**Kick-off: bellows vacuum suction cup for press-line robots**

Our customer makes robot tooling for car press shops and will sell this cup in its own catalogue, about 20,000 a year. Their robots lift oily body panels, 0.6 to 0.8 mm thick, between presses. Panels slide under acceleration, arrive at uneven heights, and thin ones get sucked out of shape.

We need a passive bellows suction cup with one port that serves as both mount and vacuum supply.

**Grip**
- Supply: -60 to -90 kPa.
- Payload: 9 kg per cup at rest, at -60 kPa with a safety factor of two.
- Rating at -90 kPa: 230 N straight lift, and 364 N sideways on dry sheet.
- On oiled sheet at -60 kPa: at least 150 N sideways.
- Stroke: at least 20 mm, returning by itself when vented.
- Domed panels down to 150 mm radius must seal.
- No lasting dent or bulge in 0.6 mm sheet.

**Fit**
- Port: G3/8 female. The tooling's male stud is 12 mm long (ISO 1179) and seals with a ring on the port's face.
- Room: 110 mm across while gripping, 60 mm high at rest.
- Mass: under 100 g, since a tool carries many cups.

**Environment and service**
- 10 to 50 °C, with drawing oil on every panel.
- Dirt over 1 mm must not reach the vacuum line. Whatever catches it must be cleanable with ordinary hand tools.
- Versions with other port threads will follow. They should reuse everything except the port itself.

Choice of processes and suppliers is open.

## Design

## Sideways load sets the diameter

The payload needs 9 × 9.81 × 2 = 177 N. At -60 kPa that is 2,940 mm², a sealed circle of 61 mm. The 230 N lift at -90 kPa needs only 57 mm.

Shear asks for more. With a friction coefficient of 0.7 on dry sheet, 364 N needs 520 N of suction, so 5,780 mm² at -90 kPa. An 86 mm circle would give just that (5,809 mm², 523 N), with almost no margin, and a panel that slips at the rated load can fly off the robot. I put the inner edge of the sealing band at 95 mm (7,088 mm², 638 N) and the rim at 102 mm, so 364 N needs a coefficient of 0.57.

On oil at -60 kPa, suction is 425 N, so 150 N needs a coefficient of 0.35. A smooth lip would float on the film, so the contact faces need drainage.

## Where 20 mm of stroke comes from

| Option | At the brief's limits | Result |
|---|---|---|
| Conical lip alone | From a 22 mm radius, a lip that flattens to 110 mm and gives 20 mm must stretch its rim by 14% | Drags across the sheet on every pick |
| Lip and one fold | 53 mm high with the port, 24.6 mm stroke | Chosen |
| Lip and two folds | Another 23 mm pitch gives 76 mm | Too high |

The lip leans 24°. Flattened, its radius grows by at most (51 - 21.7) × (1/cos 24° - 1) = 2.77 mm, so the gripping cup stays within 108 mm.

The bellows and lip walls are 2.8 mm. The fold is a solid ring, 5 mm high and about 8.5 mm deep radially, which keeps the bellows round under vacuum. Eight beads, 0.5 mm high, inside the upper cone keep an air way open when the cones lie together. Vacuum closes the bellows and the rubber's own spring opens it.

## Keeping thin sheet out of the cup

Take 0.6 mm sheet as a disc resting on its edge at -90 kPa: stress = 1.24 p r²/t².

- Across the bare 43.4 mm waist: 1.24 × 0.09 × 21.7²/0.6² = 146 MPa, around the yield of soft body steel.
- With a central support, reckoned out to the ends of its air slots at 15 mm radius: 70 MPa.

So a 36 mm support hangs from the neck, its face 24.6 mm above the relaxed lip plane. It meets the sheet through the waist and ends the stroke. At the 230 N lift the bellows must pull over more than a 57 mm circle, or the support lifts off and the 146 MPa return. That pull must be worked out before release; if it falls short, the fold must be wider.

One hardness does not suit both its jobs. The face should be soft to grip and not mark. The body must keep its air ways open and hold a snap ring. I use a 2 mm pad of 30 Shore A on a carrier of 60 Shore A.

The waist clears the support by 3.7 mm a side at rest. Under vacuum and load I estimate that it draws in to 38.5 mm, which leaves 1.25 mm a side, less what the pressed pad bulges.

## Oil out, air through

The lip's underside has radial and slanted grooves 0.8 mm deep, joined by three ring grooves 1 mm deep. They stop short of the smooth sealing band. Their flanks lean 25° so that they draw off the mould core.

A pressed pad would shut the air path, so six 3 mm vents run over the carrier's collar, down beside the insert and under the snap ring to the bore. Air then passes the key socket and a mesh with 0.7 mm openings.

## A port that comes off

A G3/8 thread cut straight into the moulded-in metal saves a joint, but every port version would need its own moulded cup, and the filter would be hard to reach. I split it into a neck insert and a screwed fitting, joined by M21x1. That thread leaves about 1.5 mm of wall outside the port thread.

The hexagon is 30 mm across. A 22 mm one would leave a flat of only 21.4 mm round the port, and the tooling would need a narrow sealing ring. This flat reaches 29.4 mm and takes the wide G3/8 spot face of 28 mm. The hexagon overhangs the insert, but the rubber neck ends 0.2 mm lower, so it clamps on metal alone.

Tightening to 20 N m gives 20/(0.2 × 0.021) = 4.8 kN of preload.

- **Stud wall:** 4.8 kN/89 mm² = 54 MPa, against a yield of about 240 MPa.
- **Hexagon on insert:** 4.8 kN/128 mm² = 38 MPa.
- **Slip:** 0.15 × 4.8 kN = 720 N, against 364 N.
- **Tilting:** the gripped sheet lies 18.4 mm below the joint, so 364 N makes 6.7 N m. The joint opens at about 4.8 kN × 11.6 mm/2 = 28 N m.

An O-ring of 1.5 mm cord sits in a 1.2 mm gap, a squeeze of one fifth. A nose on the fitting backs it on the vacuum side.

The insert's 33 mm flange is buried in the neck. At 230 N it presses on the rubber with 230/304 = 0.8 MPa, and rubber also fills its six holes.

## Pieces and how they are made

20,000 a year is about 80 per working day, or ten an hour in one shift; the caster's mould time must set the number of moulds. Cross-linked polyurethane rubber suits the oil, the wear and the temperature range.

| Piece | Material | Process | What it asks of the shape |
|---|---|---|---|
| Bellows cup | Rubber (polyurethane), 60 Shore A | Hot cast round the insert | Two slides for the waist; the waist stretches 49% over the core |
| Neck insert | Aluminium 6061-T6 | Turned, socket broached, holes drilled | Thread relief; pilot hole ahead of the broach |
| Port fitting | Aluminium 6061-T6 | Turned from hexagon bar | Room for thread run-out |
| Support carrier | Rubber (polyurethane), 60 Shore A | Hot cast | Draft; vents open to the mould halves |
| Friction pad | Rubber (polyurethane), 30 Shore A | Hot cast onto the carrier | Keying pegs, leaning groove flanks |
| Mesh filter, 14 x 1 | Stainless steel 304 | Bought | Press seat 13.95 mm |
| O-ring, 16 x 1.5 | NBR rubber | Bought | Flat faces |

There are no cables, and the only air connection is the port.

## Building and cleaning it

1. Prime the insert and cast the cup round it.
2. Cast the carrier, then the pad onto it.
3. Wet the insert's barrel, end face and barb with polyurethane adhesive. Push the support up through the waist at once, until it snaps over the barb.
4. Slip the greased O-ring round the fitting's nose and press the filter into the nose.
5. Screw the fitting in with a 30 mm spanner, holding the insert from below with a 10 mm hexagon key.

For cleaning, step 5 is reversed and the filter comes out with the fitting. The key stops on a ledge 1.25 mm short of the mesh.

## Check against the brief

| Target | Verdict |
|---|---|
| 9 kg at -60 kPa, factor two | To be tested; 425 N of ideal suction against 177 N |
| 230 N lift at -90 kPa | To be tested for lip peel; 638 N ideal |
| 364 N sideways, dry | Screwed joint holds by the sums above; rubber neck, its bond and the grip to be tested, needs friction of 0.57 |
| 150 N sideways, oiled | To be tested, needs 0.35 |
| 20 mm stroke and return | Stop set at 24.6 mm on flat sheet; full folding at -60 kPa and return to be tested. On a 150 mm dome, which falls 8.2 mm from the pad's inner edge to the lip foot, it comes at 24.6 - 8.2 = 16.4 mm: open until the customer says whether 20 mm applies there, which needs a support 3.6 mm shorter and a bellows that folds as much further |
| 150 mm panel radius | To be tested; the panel falls 8.5 mm from centre to lip foot, and the lip's underside is 11.9 mm deep |
| No dent in 0.6 mm sheet | To be tested; 70 MPa reckoned with the support pressed on, 146 MPa if the 230 N lift frees it |
| G3/8, 12 mm stud | Thread met: cut to 12.5 mm below the face |
| Seal on port face | Met: the flat, 17.5 to 29.4 mm, takes the wide spot face of 28 mm |
| 110 mm across, 60 mm high | Met: at most 108 mm, and 53 mm |
| Under 100 g | Met by the nominal volumes: about 94 g, which leaves 6 g for adhesive and casting tolerance |
| 10 to 50 °C, oil | To be tested, chiefly creep at 50 °C |
| Dirt over 1 mm, hand tools | Met: 0.7 mm mesh, spanner and key |
| Other port threads | Met up to the size of G3/8: only the fitting changes; larger ones need a taller hexagon, not drawn yet |

Weak spots still open:
- The support must go on while the adhesive is wet. Dry rubber is not expected to slide over the barb, so the adhesive's open time must be checked against the assembly time.
- The waist must survive 49% stretch at every demoulding. If trial castings tear, the core must collapse.

design.py (build123d, millimetres) builds the pieces and their assembly, and ends with product, the parts list, where each made piece names the folder of its shop programs. Its other words: bodies: what moves as one, the first standing still; joins: how the copies of a body hold; joints: a tree, each at 0 in the pose drawn; holds_by: the pair that keeps a setting, or hand, or load; order: each copy with the way it comes from, and how far; show: about six seconds of the product at work; flexes: a piece that bends as the hinge; part_of: the larger machine; yearly: how many are made in a year; spec: the ratings, loads, sizes and flows of such a product; turn: leaves its place by turning; tools: tool points with their payload.

FILE: design.py
"""Bellows friction cup, 102 mm, for oily sheet: a passive robot gripper with one vacuum port."""
from math import cos, radians, sin, tan

from build123d import *


# Main sizes. Every made piece has its origin on the axis in the shoulder plane, so heights below it are negative.
LIP_D = 102
SHOULDER_H = 43
STROKE = 24.6
TILT, PIVOT_H = 10, 12  # swing of the head on the bellows
SHOW_TRAVEL = 15
LIP_Z = -SHOULDER_H
DRAFT = 1
EDGE = 0.3

# Bellows cup: heights over the lip plane, cone angles from the level.
RIM_H, RIM_W = 3.9, 1.4
RIM_TOP_R, RIM_FOOT_R, RIM_INNER_R = 1, 0.7, 0.3
LIP_ANGLE, LOWER_ANGLE, UPPER_ANGLE = 24, 29, 33
WAIST_D, WAIST_H, WAIST_R = 48.5, 15.5, 1
FOLD_D, FOLD_H, FOLD_T, FOLD_R = 81.5, 24.6, 5, 1.5
NECK_D, NECK_ROOT_H, NECK_H = 36, 38.6, 42.8
BLEND_R = 3
WALL = 2.8
BAND_D, FOOT_D = 95, 99.6  # the smooth sealing band, a little proud of the cleats
WAIST_INNER_R, FOLD_INNER_R, ROOF_R = 4, 2, 2
ROOF_H = 35  # underside of the neck
RIB_COUNT, RIB_R, RIB_H = 12, 1, 0.6
RIB_FROM_D, RIB_TO_D = 67, 99.2
RIB_RUNOUT_R, RIB_RUNOUT_ANGLE = 20, 16
AIR_RIB_COUNT, AIR_RIB_FROM_D, AIR_RIB_TO_D = 8, 45, 60
AIR_RIB_R, AIR_RIB_H = 0.75, 0.5

# Lip tread: three rows of cleats between ring grooves, in twelve sectors.
TREAD_SECTORS, TREAD_PHASE = 12, -7.5
TREAD_RINGS = (41, 57.5, 74, 91.5)  # diameters: run-out in the waist, then the three ring grooves
CHANNEL_W, SIPE_W = 1.8, 1.5
GROOVE_DEPTH, RING_DEPTH = 0.8, 1
GROOVE_FLANK = LIP_ANGLE + DRAFT  # both flanks draw off the core
# Grooves of a sector: row, angle at its inner ring, angle at its outer ring.
TREAD_CHANNELS = ((0, 0, 0), (1, 15, 15), (2, 0, 0))
TREAD_SIPES = ((0, 4, 15), (1, 6, 0), (1, 15, 7), (2, 0, 7), (2, 10, 15))  # each has its mirror image

# Port fitting
HEX_AF, HEX_H, HEX_CORNER_R = 30, 10, 2  # ISO 272 spanner size
HEX_FACE_D, HEX_FOOT_EDGE = 29.4, 0.1  # the flat takes the port's wide spot face of 28
PORT_D, PORT_PITCH, PORT_CORE_D, PORT_MOUTH_D = 16.662, 1.337, 15.25, 17.5  # ISO 228 G3/8 female
PORT_DEPTH, PORT_CORE_DEPTH = 12.5, 15  # full thread for the 12 mm stud of ISO 1179, and room for its run-out
AIR_WAY_D = 12
STUD_D, STUD_PITCH, STUD_L, STUD_CHAMFER = 21, 1, 7, 0.7  # DIN 13 M21x1, which leaves 1.5 of wall round the port's thread
RUNOUT_L = 1.5  # of the stud's thread, under the hexagon
NOSE_D, NOSE_L, NOSE_EDGE = 16.2, 1.1, 0.1  # carries the O-ring and backs it against the vacuum
GLAND_H = 1.2  # between the stud's end and the insert's floor: the O-ring is squeezed by a fifth
SEAT_D = 13.95  # press seat of the filter in the nose, 0.05 tight
NOSE_Z = -STUD_L - NOSE_L

# Neck insert
INSERT_D = 25
BARREL_L, LEAD_IN = 11, 0.8
FLANGE_D, FLANGE_T, FLANGE_Z = 33, 2.5, -6  # buried in the neck
KEY_HOLE_COUNT, KEY_HOLE_D, KEY_HOLE_PCD = 6, 2.5, 28.5
COUNTERBORE_D = 21.5  # takes the run-out of the stud's thread
RELIEF_D, RELIEF_W = 21.3, 1.5
SPIGOT_D, SPIGOT_L = 16.2, 2.5
BARB_D, BARB_L, BARB_LAND, RAMP_ANGLE = 18, 3, 0.3, 15
SOCKET_AF, SOCKET_PILOT_D, SOCKET_MOUTH_D = 10.1, 10.3, 11.8  # for an ISO 2936 key of 10
SOCKET_L = 7.5  # ends on a ledge, which stops the key short of the filter
FLOOR_Z = -STUD_L - GLAND_H
BARB_Z = -BARREL_L - SPIGOT_L
BARB_TIP_D = BARB_D - 2 * (BARB_L - BARB_LAND) * tan(radians(RAMP_ANGLE))
INSERT_END_Z = BARB_Z - BARB_L

# Inner support
SUPPORT_D, SUPPORT_BORE_D = 36, 18.5  # clears the waist, which vacuum and load draw in to about 38.5
COLLAR_D, COLLAR_MOUTH_D = 35, 26.8  # the collar bears on the roof of the cup; its bore flares to lead the barrel in
BOND_LINE = 0.1  # least room for adhesive round the insert's barrel
LATCH_PLAY, RING_LEAD, RING_MOUTH_D = 0.7, 1, 17.2  # the snap ring's room over the barb, and its lead-in
VENT_COUNT, VENT_D, VENT_PCD, NOTCH_H = 6, 3, 27, 2.5
MOULD_R = 0.5
PEG_COUNT, PEG_D, PEG_H, PEG_PCD = 6, 3, 1.5, 28  # key the pad into the carrier
PAD_T = 2
PAD_RINGS = (VENT_PCD, 39)  # diameters: ring groove, run-out past the edge
PAD_CHANNELS = ((0, 0, 0),)
PAD_SIPES = ((0, 30, 15),)
PAD_Z = LIP_Z + STROKE  # the pad meets the sheet at the end of the stroke
CARRIER_Z = PAD_Z + PAD_T
SNAP_RING_Z = BARB_Z + LATCH_PLAY
ROOF_Z = LIP_Z + ROOF_H

# Polyurethanes, Shore A
BODY_SHORE, PAD_SHORE = 60, 30

# Bought parts
ORING_BORE, ORING_CORD = 16, 1.5
FILTER_D, FILTER_T, FILTER_OPEN_D = 14, 1, 12
MESH_T, MESH_PITCH, MESH_GAP = 0.3, 1, 0.7

CUP_PLANE = Plane((0, 0, LIP_Z), x_dir=(1, 0, 0), z_dir=(0, -1, 0))


def polar(radius, angle):
    return Vector(radius * cos(radians(angle)), radius * sin(radians(angle)))


def lip_cone(depth=0):
    """The lip's upper face, or a cone so deep under it, as (point, angle) in the cup's half section."""
    return Vector(WAIST_D / 2 + WAIST_R, WAIST_H) + polar(WAIST_R + depth, -90 - LIP_ANGLE), -LIP_ANGLE


def lower_cone(depth=0):
    return Vector(WAIST_D / 2 + WAIST_R, WAIST_H) + polar(WAIST_R + depth, 90 + LOWER_ANGLE), LOWER_ANGLE


def upper_cone(depth=0):
    return Vector(NECK_D / 2, NECK_ROOT_H) + polar(depth, -90 - UPPER_ANGLE), -UPPER_ANGLE


def at_diameter(cone, diameter):
    point, angle = cone
    return Vector(diameter / 2, point.Y + (diameter / 2 - point.X) * tan(radians(angle)))


def at_height(cone, height):
    point, angle = cone
    return Vector(point.X + (height - point.Y) / tan(radians(angle)), height)


def crossing(first, second):
    rise = at_diameter(second, 0).Y - at_diameter(first, 0).Y
    return at_diameter(first, 2 * rise / (tan(radians(first[1])) - tan(radians(second[1]))))


def rounded_outline(corners):
    """A face through (point, corner radius) pairs."""
    with BuildSketch() as outline:
        Polygon(*[tuple(Vector(point))[:2] for point, _ in corners], align=None)
        for point, radius in corners:
            if radius:
                fillet(outline.vertices().sort_by_distance(Vector(point))[0], radius)
    return outline.sketch


def groove_section(width, depth):
    """Corners of a groove with leaning flanks; it is so wide at its mouth, which lies on the x axis."""
    flare = depth * tan(radians(GROOVE_FLANK))
    return [(-width / 2 - flare, -depth), (width / 2 + flare, -depth), (width / 2 - flare, depth), (flare - width / 2, depth)]


def tread_sector(sole, rings, channels, sipes):
    """The radial channels and slanted sipes of one sector, sunk square into the cone that is the sole."""
    runs = [(*run, CHANNEL_W) for run in channels]
    runs += [(row, side * inner, side * outer, SIPE_W) for row, inner, outer in sipes for side in (1, -1)]
    into = polar(1, 90 + sole[1])
    floor = (sole[0] + into * GROOVE_DEPTH, sole[1])
    with BuildPart() as sector:
        for row, inner, outer, width in runs:
            start = CUP_PLANE.from_local_coords(at_diameter(sole, rings[row])).rotate(Axis.Z, inner)
            end = CUP_PLANE.from_local_coords(at_diameter(sole, rings[row + 1])).rotate(Axis.Z, outer)
            normal = Vector(into.X, 0, into.Y).rotate(Axis.Z, (inner + outer) / 2)
            with BuildSketch(Plane(start, x_dir=normal.cross(end - start), z_dir=end - start)):
                Polygon(*groove_section(width, GROOVE_DEPTH + EDGE), align=None)
            extrude(amount=(end - start).length)
        with BuildSketch(CUP_PLANE):
            Polygon(at_diameter(floor, 0), at_diameter(floor, LIP_D), (LIP_D / 2, NECK_H), (0, NECK_H), align=None)
        revolve(axis=Axis.Z, mode=Mode.SUBTRACT)
    return sector.part


def lip_rib():
    """A round bead on top of the lip: it starts at the rim and dives into the cone short of the waist."""
    centre_line = lip_cone(RIB_R - RIB_H)
    start, bend = at_diameter(centre_line, RIB_TO_D), at_diameter(centre_line, RIB_FROM_D)
    tip = bend - polar(RIB_RUNOUT_R, 90 - LIP_ANGLE) + polar(RIB_RUNOUT_R, 90 - LIP_ANGLE + RIB_RUNOUT_ANGLE)
    start, bend, tip = (CUP_PLANE.from_local_coords(point) for point in (start, bend, tip))
    with BuildPart() as rib:
        with BuildLine() as path:
            Line(start, bend)
            TangentArc(bend, tip, tangent=bend - start)
        with BuildSketch(Plane(path.line @ 0, x_dir=(0, 1, 0), z_dir=path.line % 0)):
            Circle(RIB_R)
        sweep(path=path.line)
    return rib.part


def air_rib():
    """A low bead inside the upper cone that keeps an air way open in the folded bellows."""
    centre_line = upper_cone(WALL + AIR_RIB_H - AIR_RIB_R)
    start, end = (CUP_PLANE.from_local_coords(at_diameter(centre_line, d)) for d in (AIR_RIB_FROM_D, AIR_RIB_TO_D))
    with BuildPart() as rib:
        with BuildSketch(Plane((start + end) / 2, x_dir=end - start, z_dir=CUP_PLANE.z_dir)):
            SlotCenterToCenter((end - start).length, 2 * AIR_RIB_R)
            split(bisect_by=Plane.XZ, keep=Keep.BOTTOM)
        revolve(axis=Axis(start, end - start))
    return rib.part


def cup_skin():
    """The cup's outside as one solid: rim, ribbed lip, waist, fold ring, upper cone and neck."""
    fold_bottom, fold_top = FOLD_H - FOLD_T / 2, FOLD_H + FOLD_T / 2
    with BuildPart() as skin:
        with BuildSketch(CUP_PLANE):
            add(rounded_outline([
                ((0, 0), 0),
                ((LIP_D / 2, 0), RIM_FOOT_R),
                ((LIP_D / 2, RIM_H), RIM_TOP_R),
                ((LIP_D / 2 - RIM_W, RIM_H), RIM_INNER_R),
                (at_diameter(lip_cone(), LIP_D - 2 * RIM_W - RIM_INNER_R), 0),
                (crossing(lip_cone(), lower_cone()), WAIST_R),
                (at_height(lower_cone(), fold_bottom), BLEND_R),
                ((FOLD_D / 2, fold_bottom), FOLD_R),
                ((FOLD_D / 2, fold_top), FOLD_R),
                (at_height(upper_cone(), fold_top), BLEND_R),
                ((NECK_D / 2, NECK_ROOT_H), BLEND_R),
                ((NECK_D / 2, NECK_H), 0),
                ((0, NECK_H), 0)]))
        revolve(axis=Axis.Z)
        with PolarLocations(0, RIB_COUNT):
            add(lip_rib())
    return skin.part


def cup_chamber():
    """The air inside the cup, with the grooves of the tread."""
    sole = lip_cone(WALL)
    with BuildPart() as chamber:
        # Sealing band, underside of the lip, waist, fold and roof
        with BuildSketch(CUP_PLANE):
            add(rounded_outline([
                ((0, 0), 0),
                ((FOOT_D / 2, 0), 0),
                (at_diameter(sole, BAND_D), BLEND_R),
                (crossing(lower_cone(WALL), sole), WAIST_INNER_R),
                (crossing(upper_cone(WALL), lower_cone(WALL)), FOLD_INNER_R),
                (at_height(upper_cone(WALL), ROOF_H), ROOF_R),
                ((0, ROOF_H), 0)]))
            with Locations(*[at_diameter(sole, diameter) for diameter in TREAD_RINGS[1:]]):
                Polygon(*groove_section(CHANNEL_W, RING_DEPTH), align=None, rotation=-LIP_ANGLE)
        revolve(axis=Axis.Z)
        with PolarLocations(0, TREAD_SECTORS, TREAD_PHASE):
            add(tread_sector(sole, TREAD_RINGS, TREAD_CHANNELS, TREAD_SIPES))
        with PolarLocations(0, AIR_RIB_COUNT, -90):
            add(air_rib(), mode=Mode.SUBTRACT)
    return chamber.part


def insert_blank():
    """The insert's outside with its keying holes: the room that it takes in the neck."""
    with BuildPart() as blank:
        with BuildSketch(Plane.XZ):
            Polygon(
                (0, INSERT_END_Z), (BARB_TIP_D / 2, INSERT_END_Z),
                (BARB_D / 2, BARB_Z - BARB_LAND), (BARB_D / 2, BARB_Z),
                (SPIGOT_D / 2, BARB_Z), (SPIGOT_D / 2, -BARREL_L),
                (INSERT_D / 2 - LEAD_IN, -BARREL_L), (INSERT_D / 2, -BARREL_L + LEAD_IN),
                (INSERT_D / 2, FLANGE_Z), (FLANGE_D / 2, FLANGE_Z),
                (FLANGE_D / 2, FLANGE_Z + FLANGE_T), (INSERT_D / 2, FLANGE_Z + FLANGE_T),
                (INSERT_D / 2, 0), (0, 0), align=None)
            chamfer(vertices().group_by(Axis.X)[-1], EDGE)
        revolve(axis=Axis.Z)
        with BuildSketch(Plane.XY.offset(FLANGE_Z)):
            with PolarLocations(KEY_HOLE_PCD / 2, KEY_HOLE_COUNT):
                Circle(KEY_HOLE_D / 2)
        extrude(amount=FLANGE_T, mode=Mode.SUBTRACT)
    return blank.part


def make_bellows_cup():
    with BuildPart() as cup:
        add(cup_skin())
        add(cup_chamber(), mode=Mode.SUBTRACT)
        add(insert_blank(), mode=Mode.SUBTRACT)
    return cup.part


def make_neck_insert():
    with BuildPart() as insert:
        add(insert_blank())
        # Counterbore, thread, thread relief, and the floor on which the O-ring seals
        with BuildSketch(Plane.XZ):
            Polygon(
                (0, FLOOR_Z), (RELIEF_D / 2, FLOOR_Z), (RELIEF_D / 2, FLOOR_Z + RELIEF_W),
                (STUD_D / 2, FLOOR_Z + RELIEF_W), (STUD_D / 2, -RUNOUT_L - (COUNTERBORE_D - STUD_D) / 2),
                (COUNTERBORE_D / 2, -RUNOUT_L), (COUNTERBORE_D / 2, 0), (0, 0), align=None)
        revolve(axis=Axis.Z, mode=Mode.SUBTRACT)
        # Blind key socket; its pilot hole runs through as the air way
        with BuildSketch(Plane.XY.offset(INSERT_END_Z)):
            RegularPolygon(SOCKET_AF / 2, 6, major_radius=False)
        extrude(amount=SOCKET_L, mode=Mode.SUBTRACT)
        with Locations(-Plane.XY.offset(INSERT_END_Z)):
            CounterSinkHole(SOCKET_PILOT_D / 2, SOCKET_MOUTH_D / 2, counter_sink_angle=90)
    return insert.part


def make_port_fitting():
    with BuildPart() as fitting:
        with BuildSketch():
            RegularPolygon(HEX_AF / 2, 6, major_radius=False)
            fillet(vertices(), HEX_CORNER_R)
        extrude(amount=HEX_H)
        chamfer(fitting.edges().group_by(Axis.Z)[0], HEX_FOOT_EDGE)
        # Turned crown, 45 degrees
        with Locations((0, 0, HEX_H / 2)):
            Cone(HEX_FACE_D / 2 + HEX_H, HEX_FACE_D / 2, HEX_H, mode=Mode.INTERSECT)
        # Threaded stud, its sealing face and the nose inside the O-ring
        with BuildSketch(Plane.XZ):
            Polygon(
                (0, NOSE_Z), (NOSE_D / 2 - NOSE_EDGE, NOSE_Z), (NOSE_D / 2, NOSE_Z + NOSE_EDGE), (NOSE_D / 2, -STUD_L),
                (STUD_D / 2 - STUD_CHAMFER, -STUD_L), (STUD_D / 2, -STUD_L + STUD_CHAMFER),
                (STUD_D / 2, 0), (0, 0), align=None)
        revolve(axis=Axis.Z)
        # Air way and port
        with Locations((0, 0, HEX_H)):
            CounterBoreHole(AIR_WAY_D / 2, PORT_CORE_D / 2, PORT_CORE_DEPTH)
            CounterSinkHole(PORT_D / 2, PORT_MOUTH_D / 2, PORT_DEPTH, 90)
        # Filter seat: suction draws the filter onto its shoulder, and the insert's floor shuts it in
        with Locations(-Plane.XY.offset(NOSE_Z)):
            Hole(SEAT_D / 2, FILTER_T)
        chamfer(fitting.edges().group_by(Axis.Z)[0].sort_by(SortBy.RADIUS)[0], EDGE)
    return fitting.part


def pegs():
    """Studs of the pad that key it into blind holes of the carrier, between the vents."""
    with BuildPart() as studs:
        with BuildSketch(Plane.XY.offset(CARRIER_Z)):
            with PolarLocations(PEG_PCD / 2, PEG_COUNT, 180 / VENT_COUNT):
                Circle(PEG_D / 2)
        extrude(amount=PEG_H, taper=DRAFT)
        fillet(studs.edges().group_by(Axis.Z)[-1], MOULD_R)
    return studs.part


def vents():
    """Air ways that stay open when the pad is pressed on the sheet: in over the collar, down beside the barrel, and under the snap ring to the bore."""
    run = (SUPPORT_D - VENT_PCD + VENT_D) / 2
    with BuildPart() as ways:
        with BuildSketch(Plane.XY.offset(ROOF_Z)):
            with PolarLocations((VENT_PCD + run) / 2, VENT_COUNT):
                SlotCenterToCenter(run, VENT_D)
        extrude(amount=-NOTCH_H)
        with BuildSketch(Plane.XY.offset(SNAP_RING_Z)):
            with PolarLocations(VENT_PCD / 2, VENT_COUNT):
                Circle(VENT_D / 2)
        extrude(amount=ROOF_Z - NOTCH_H - SNAP_RING_Z)
        with BuildSketch(Plane.XY.offset(PAD_Z)):
            with PolarLocations((VENT_PCD - run) / 2, VENT_COUNT):
                SlotCenterToCenter(run, VENT_D)
        extrude(amount=SNAP_RING_Z - PAD_Z)
    return ways.part


def make_support_carrier():
    bore_r = INSERT_D / 2 + BOND_LINE
    with BuildPart() as carrier:
        # Collar round the insert's barrel, and the snap ring with room for the barb under it
        with BuildSketch(Plane.XZ):
            add(rounded_outline([
                ((SUPPORT_BORE_D / 2, CARRIER_Z), 0),
                ((SUPPORT_D / 2, CARRIER_Z), 0),
                ((COLLAR_D / 2, ROOF_Z), MOULD_R),
                ((COLLAR_MOUTH_D / 2, ROOF_Z), MOULD_R),
                ((bore_r, -BARREL_L + LEAD_IN), 0),
                ((bore_r - LEAD_IN, -BARREL_L), 0),
                ((RING_MOUTH_D / 2, -BARREL_L), MOULD_R),
                ((SPIGOT_D / 2, -BARREL_L - RING_LEAD), 0),
                ((SPIGOT_D / 2, SNAP_RING_Z), 0),
                ((SUPPORT_BORE_D / 2 - (SNAP_RING_Z - CARRIER_Z) * tan(radians(DRAFT)), SNAP_RING_Z), 0)]))
        revolve(axis=Axis.Z)
        add(pegs(), mode=Mode.SUBTRACT)
        add(vents(), mode=Mode.SUBTRACT)
    return carrier.part


def make_friction_pad():
    lean = PAD_T * tan(radians(DRAFT))
    with BuildPart() as pad:
        with BuildSketch(Plane.XZ):
            add(rounded_outline([
                ((SUPPORT_BORE_D / 2 + lean, PAD_Z), MOULD_R),
                ((SUPPORT_D / 2 - lean, PAD_Z), MOULD_R),
                ((SUPPORT_D / 2, CARRIER_Z), 0),
                ((SUPPORT_BORE_D / 2, CARRIER_Z), 0)]))
            with Locations((PAD_RINGS[0] / 2, PAD_Z)):
                Polygon(*groove_section(CHANNEL_W, RING_DEPTH), align=None, mode=Mode.SUBTRACT)
        revolve(axis=Axis.Z)
        # The grooves drain the oil
        with PolarLocations(0, VENT_COUNT):
            add(tread_sector((Vector(0, STROKE), 0), PAD_RINGS, PAD_CHANNELS, PAD_SIPES), mode=Mode.SUBTRACT)
        add(vents(), mode=Mode.SUBTRACT)
        add(pegs())
    return pad.part


def make_mesh_filter():
    count = round(FILTER_OPEN_D / MESH_PITCH)
    with BuildPart() as screen:
        with BuildSketch(Plane.XY.offset((FILTER_T - MESH_T) / 2)):
            Circle(FILTER_D / 2 - EDGE)
            with GridLocations(MESH_PITCH, MESH_PITCH, count, count):
                Rectangle(MESH_GAP, MESH_GAP, mode=Mode.SUBTRACT)
        extrude(amount=MESH_T)
        with BuildSketch():
            Circle(FILTER_D / 2)
            Circle(FILTER_OPEN_D / 2, mode=Mode.SUBTRACT)
        extrude(amount=FILTER_T)
    return screen.part


def make_o_ring():
    with BuildPart() as ring:
        Torus((ORING_BORE + ORING_CORD) / 2, ORING_CORD / 2)
    return ring.part


if __name__ == "__main__":
    assembly = Compound(children=[
        Location((0, 0, SHOULDER_H)) * make_bellows_cup(),  # Bellows cup-1
        Location((0, 0, SHOULDER_H)) * make_neck_insert(),  # Neck insert-1
        Location((0, 0, SHOULDER_H)) * make_port_fitting(),  # Port fitting-1
        Location((0, 0, SHOULDER_H)) * make_support_carrier(),  # Support carrier-1
        Location((0, 0, SHOULDER_H)) * make_friction_pad(),  # Friction pad-1
        Location((0, 0, SHOULDER_H + NOSE_Z)) * make_mesh_filter(),  # Mesh filter-1
        Location((0, 0, SHOULDER_H + FLOOR_Z + GLAND_H / 2)) * make_o_ring(),  # O-ring-1
    ])

product = {
    "name": "Bellows vacuum suction cup, 102 mm, G3/8 female",
    "yearly": 20000,
    "pieces": {
        "Bellows cup": {"folder": "bellows_cup", "material": "rubber", "shore_a": BODY_SHORE, "finish": "#f0742c translucent plastic"},
        "Neck insert": {"folder": "neck_insert", "material": "aluminium 6061-T6", "finish": "aluminium",
                        "threads": [{"male": False, "d": STUD_D, "pitch": STUD_PITCH, "from": [0, 0, -RUNOUT_L], "to": [0, 0, FLOOR_Z + RELIEF_W]}]},
        "Port fitting": {"folder": "port_fitting", "material": "aluminium 6061-T6", "finish": "aluminium",
                         "threads": [{"male": True, "d": STUD_D, "pitch": STUD_PITCH, "from": [0, 0, -RUNOUT_L], "to": [0, 0, -STUD_L]},
                                     {"male": False, "d": PORT_D, "pitch": PORT_PITCH, "from": [0, 0, HEX_H], "to": [0, 0, HEX_H - PORT_DEPTH]}]},
        "Support carrier": {"folder": "support_carrier", "material": "rubber", "shore_a": BODY_SHORE, "finish": "#3fa56b translucent plastic"},
        "Friction pad": {"folder": "friction_pad", "material": "rubber", "shore_a": PAD_SHORE, "finish": "#f2cf2e plastic"},
        "Mesh filter": {"bought": "rimmed wire mesh filter disc 14 x 1", "material": "stainless steel 304", "finish": "stainless steel", "grams": 0.5},
        "O-ring": {"bought": "ORING 16x1.5", "material": "rubber NBR"},
    },
    # The cup's neck moves with the head, and its fold ring part of the way
    "bodies": {
        "lip": ["Bellows cup-1"],
        "head": ["Neck insert-1", "Port fitting-1", "O-ring-1", "Mesh filter-1", "Support carrier-1", "Friction pad-1"],
    },
    # The fitting is held by its thread alone: 20 N m clamps its hexagon on the shoulder with 5 kN, which the rated loads neither slip nor lift.
    "joins": [
        ["Bellows cup-1", "Neck insert-1", "overmould"],
        ["Friction pad-1", "Support carrier-1", "overmould"],
        ["Support carrier-1", "Neck insert-1", "snap"],
        ["Support carrier-1", "Neck insert-1", "glue"],  # oil-proof two-part polyurethane adhesive on the primed barrel, its end face and the barb
        ["Mesh filter-1", "Port fitting-1", "press"],
    ],
    # The lip stands on the sheet. Vacuum draws the head down until the pad meets the sheet, which is the stop; vented, the bellows springs back.
    "joints": [{"name": "bellows", "type": "turn-slide", "on": "lip", "moves": "head", "at": [0, 0, PIVOT_H],
                "axis": [0, 0, -1], "about": [0, 1, 0], "range": {"slide": [0, STROKE], "turn": [-TILT, TILT]},
                "flexes": "Bellows cup-1", "holds_by": "load"}],
    # Supply: -60 to -90 kPa at the port; no drives, cables or boards. Air leaves by the tread, the support's vents, the key socket and the filter.
    "tools": [{"on": "Friction pad-1", "at": [0, 0, STROKE], "payload_kg": 9}],  # at rest: 177 N at -60 kPa, safety factor 2; so 4.5 kg at 1 g upward, 2.25 kg at 3 g
    "order": [
        {"put": ["Neck insert-1"]},
        {"put": ["Bellows cup-1"], "from": [0, 0, -1], "travel": 30},  # moulded round the primed insert, not pushed on
        {"group": "support", "steps": [
            {"put": ["Support carrier-1"]},
            {"put": ["Friction pad-1"], "from": [0, 0, -1], "travel": 10}]},  # moulded onto the carrier, not pushed on
        {"put": ["@support"], "from": [0, 0, -1], "travel": 40},  # while the adhesive is wet: it is the barb's lubricant
        {"group": "fitting", "steps": [
            {"put": ["Port fitting-1"]},
            {"put": ["O-ring-1"], "from": [0, 0, -1], "travel": 15},  # greased; it clings to the nose
            {"put": ["Mesh filter-1"], "from": [0, 0, -1], "travel": 15}]},
        {"put": ["@fitting"], "from": [0, 0, 1], "travel": 20},  # screwed in against a key in the insert's socket
    ],
    "show": [
        {"move": {"bellows.turn": TILT}, "seconds": 1.2},
        {"move": {"bellows.turn": -TILT}, "seconds": 1.2},
        {"move": {"bellows.turn": 0}, "seconds": 0.6},
        {"move": {"bellows.slide": SHOW_TRAVEL}, "seconds": 1.2},
        {"move": {"bellows.slide": SHOW_TRAVEL}, "seconds": 1},
        {"move": {"bellows.slide": 0}, "seconds": 0.8},
    ],
    "part_of": "vacuum gripper of a press-line robot",
    "spec": {
        "size": [LIP_D, LIP_D, SHOULDER_H + HEX_H],
        "grams": 94,
        "mates": [["Port fitting-1", "G3/8"]],
        "flows": [{"of": "air", "bar": -0.9, "in": [0, 0, 1], "out": [0, 0, SHOULDER_H + HEX_H - 1]}],
        # The rated lift and shear at -90 kPa; the robot holds the fitting, and vacuum holds the lip on the sheet.
        "loads": [{"on": "Port fitting-1", "newtons": 230, "way": [0, 0, 1], "at": [0, 0, SHOULDER_H + HEX_H]},
                  {"on": "Port fitting-1", "newtons": 364, "way": [1, 0, 0], "at": [0, 0, SHOULDER_H]}],
    },
}
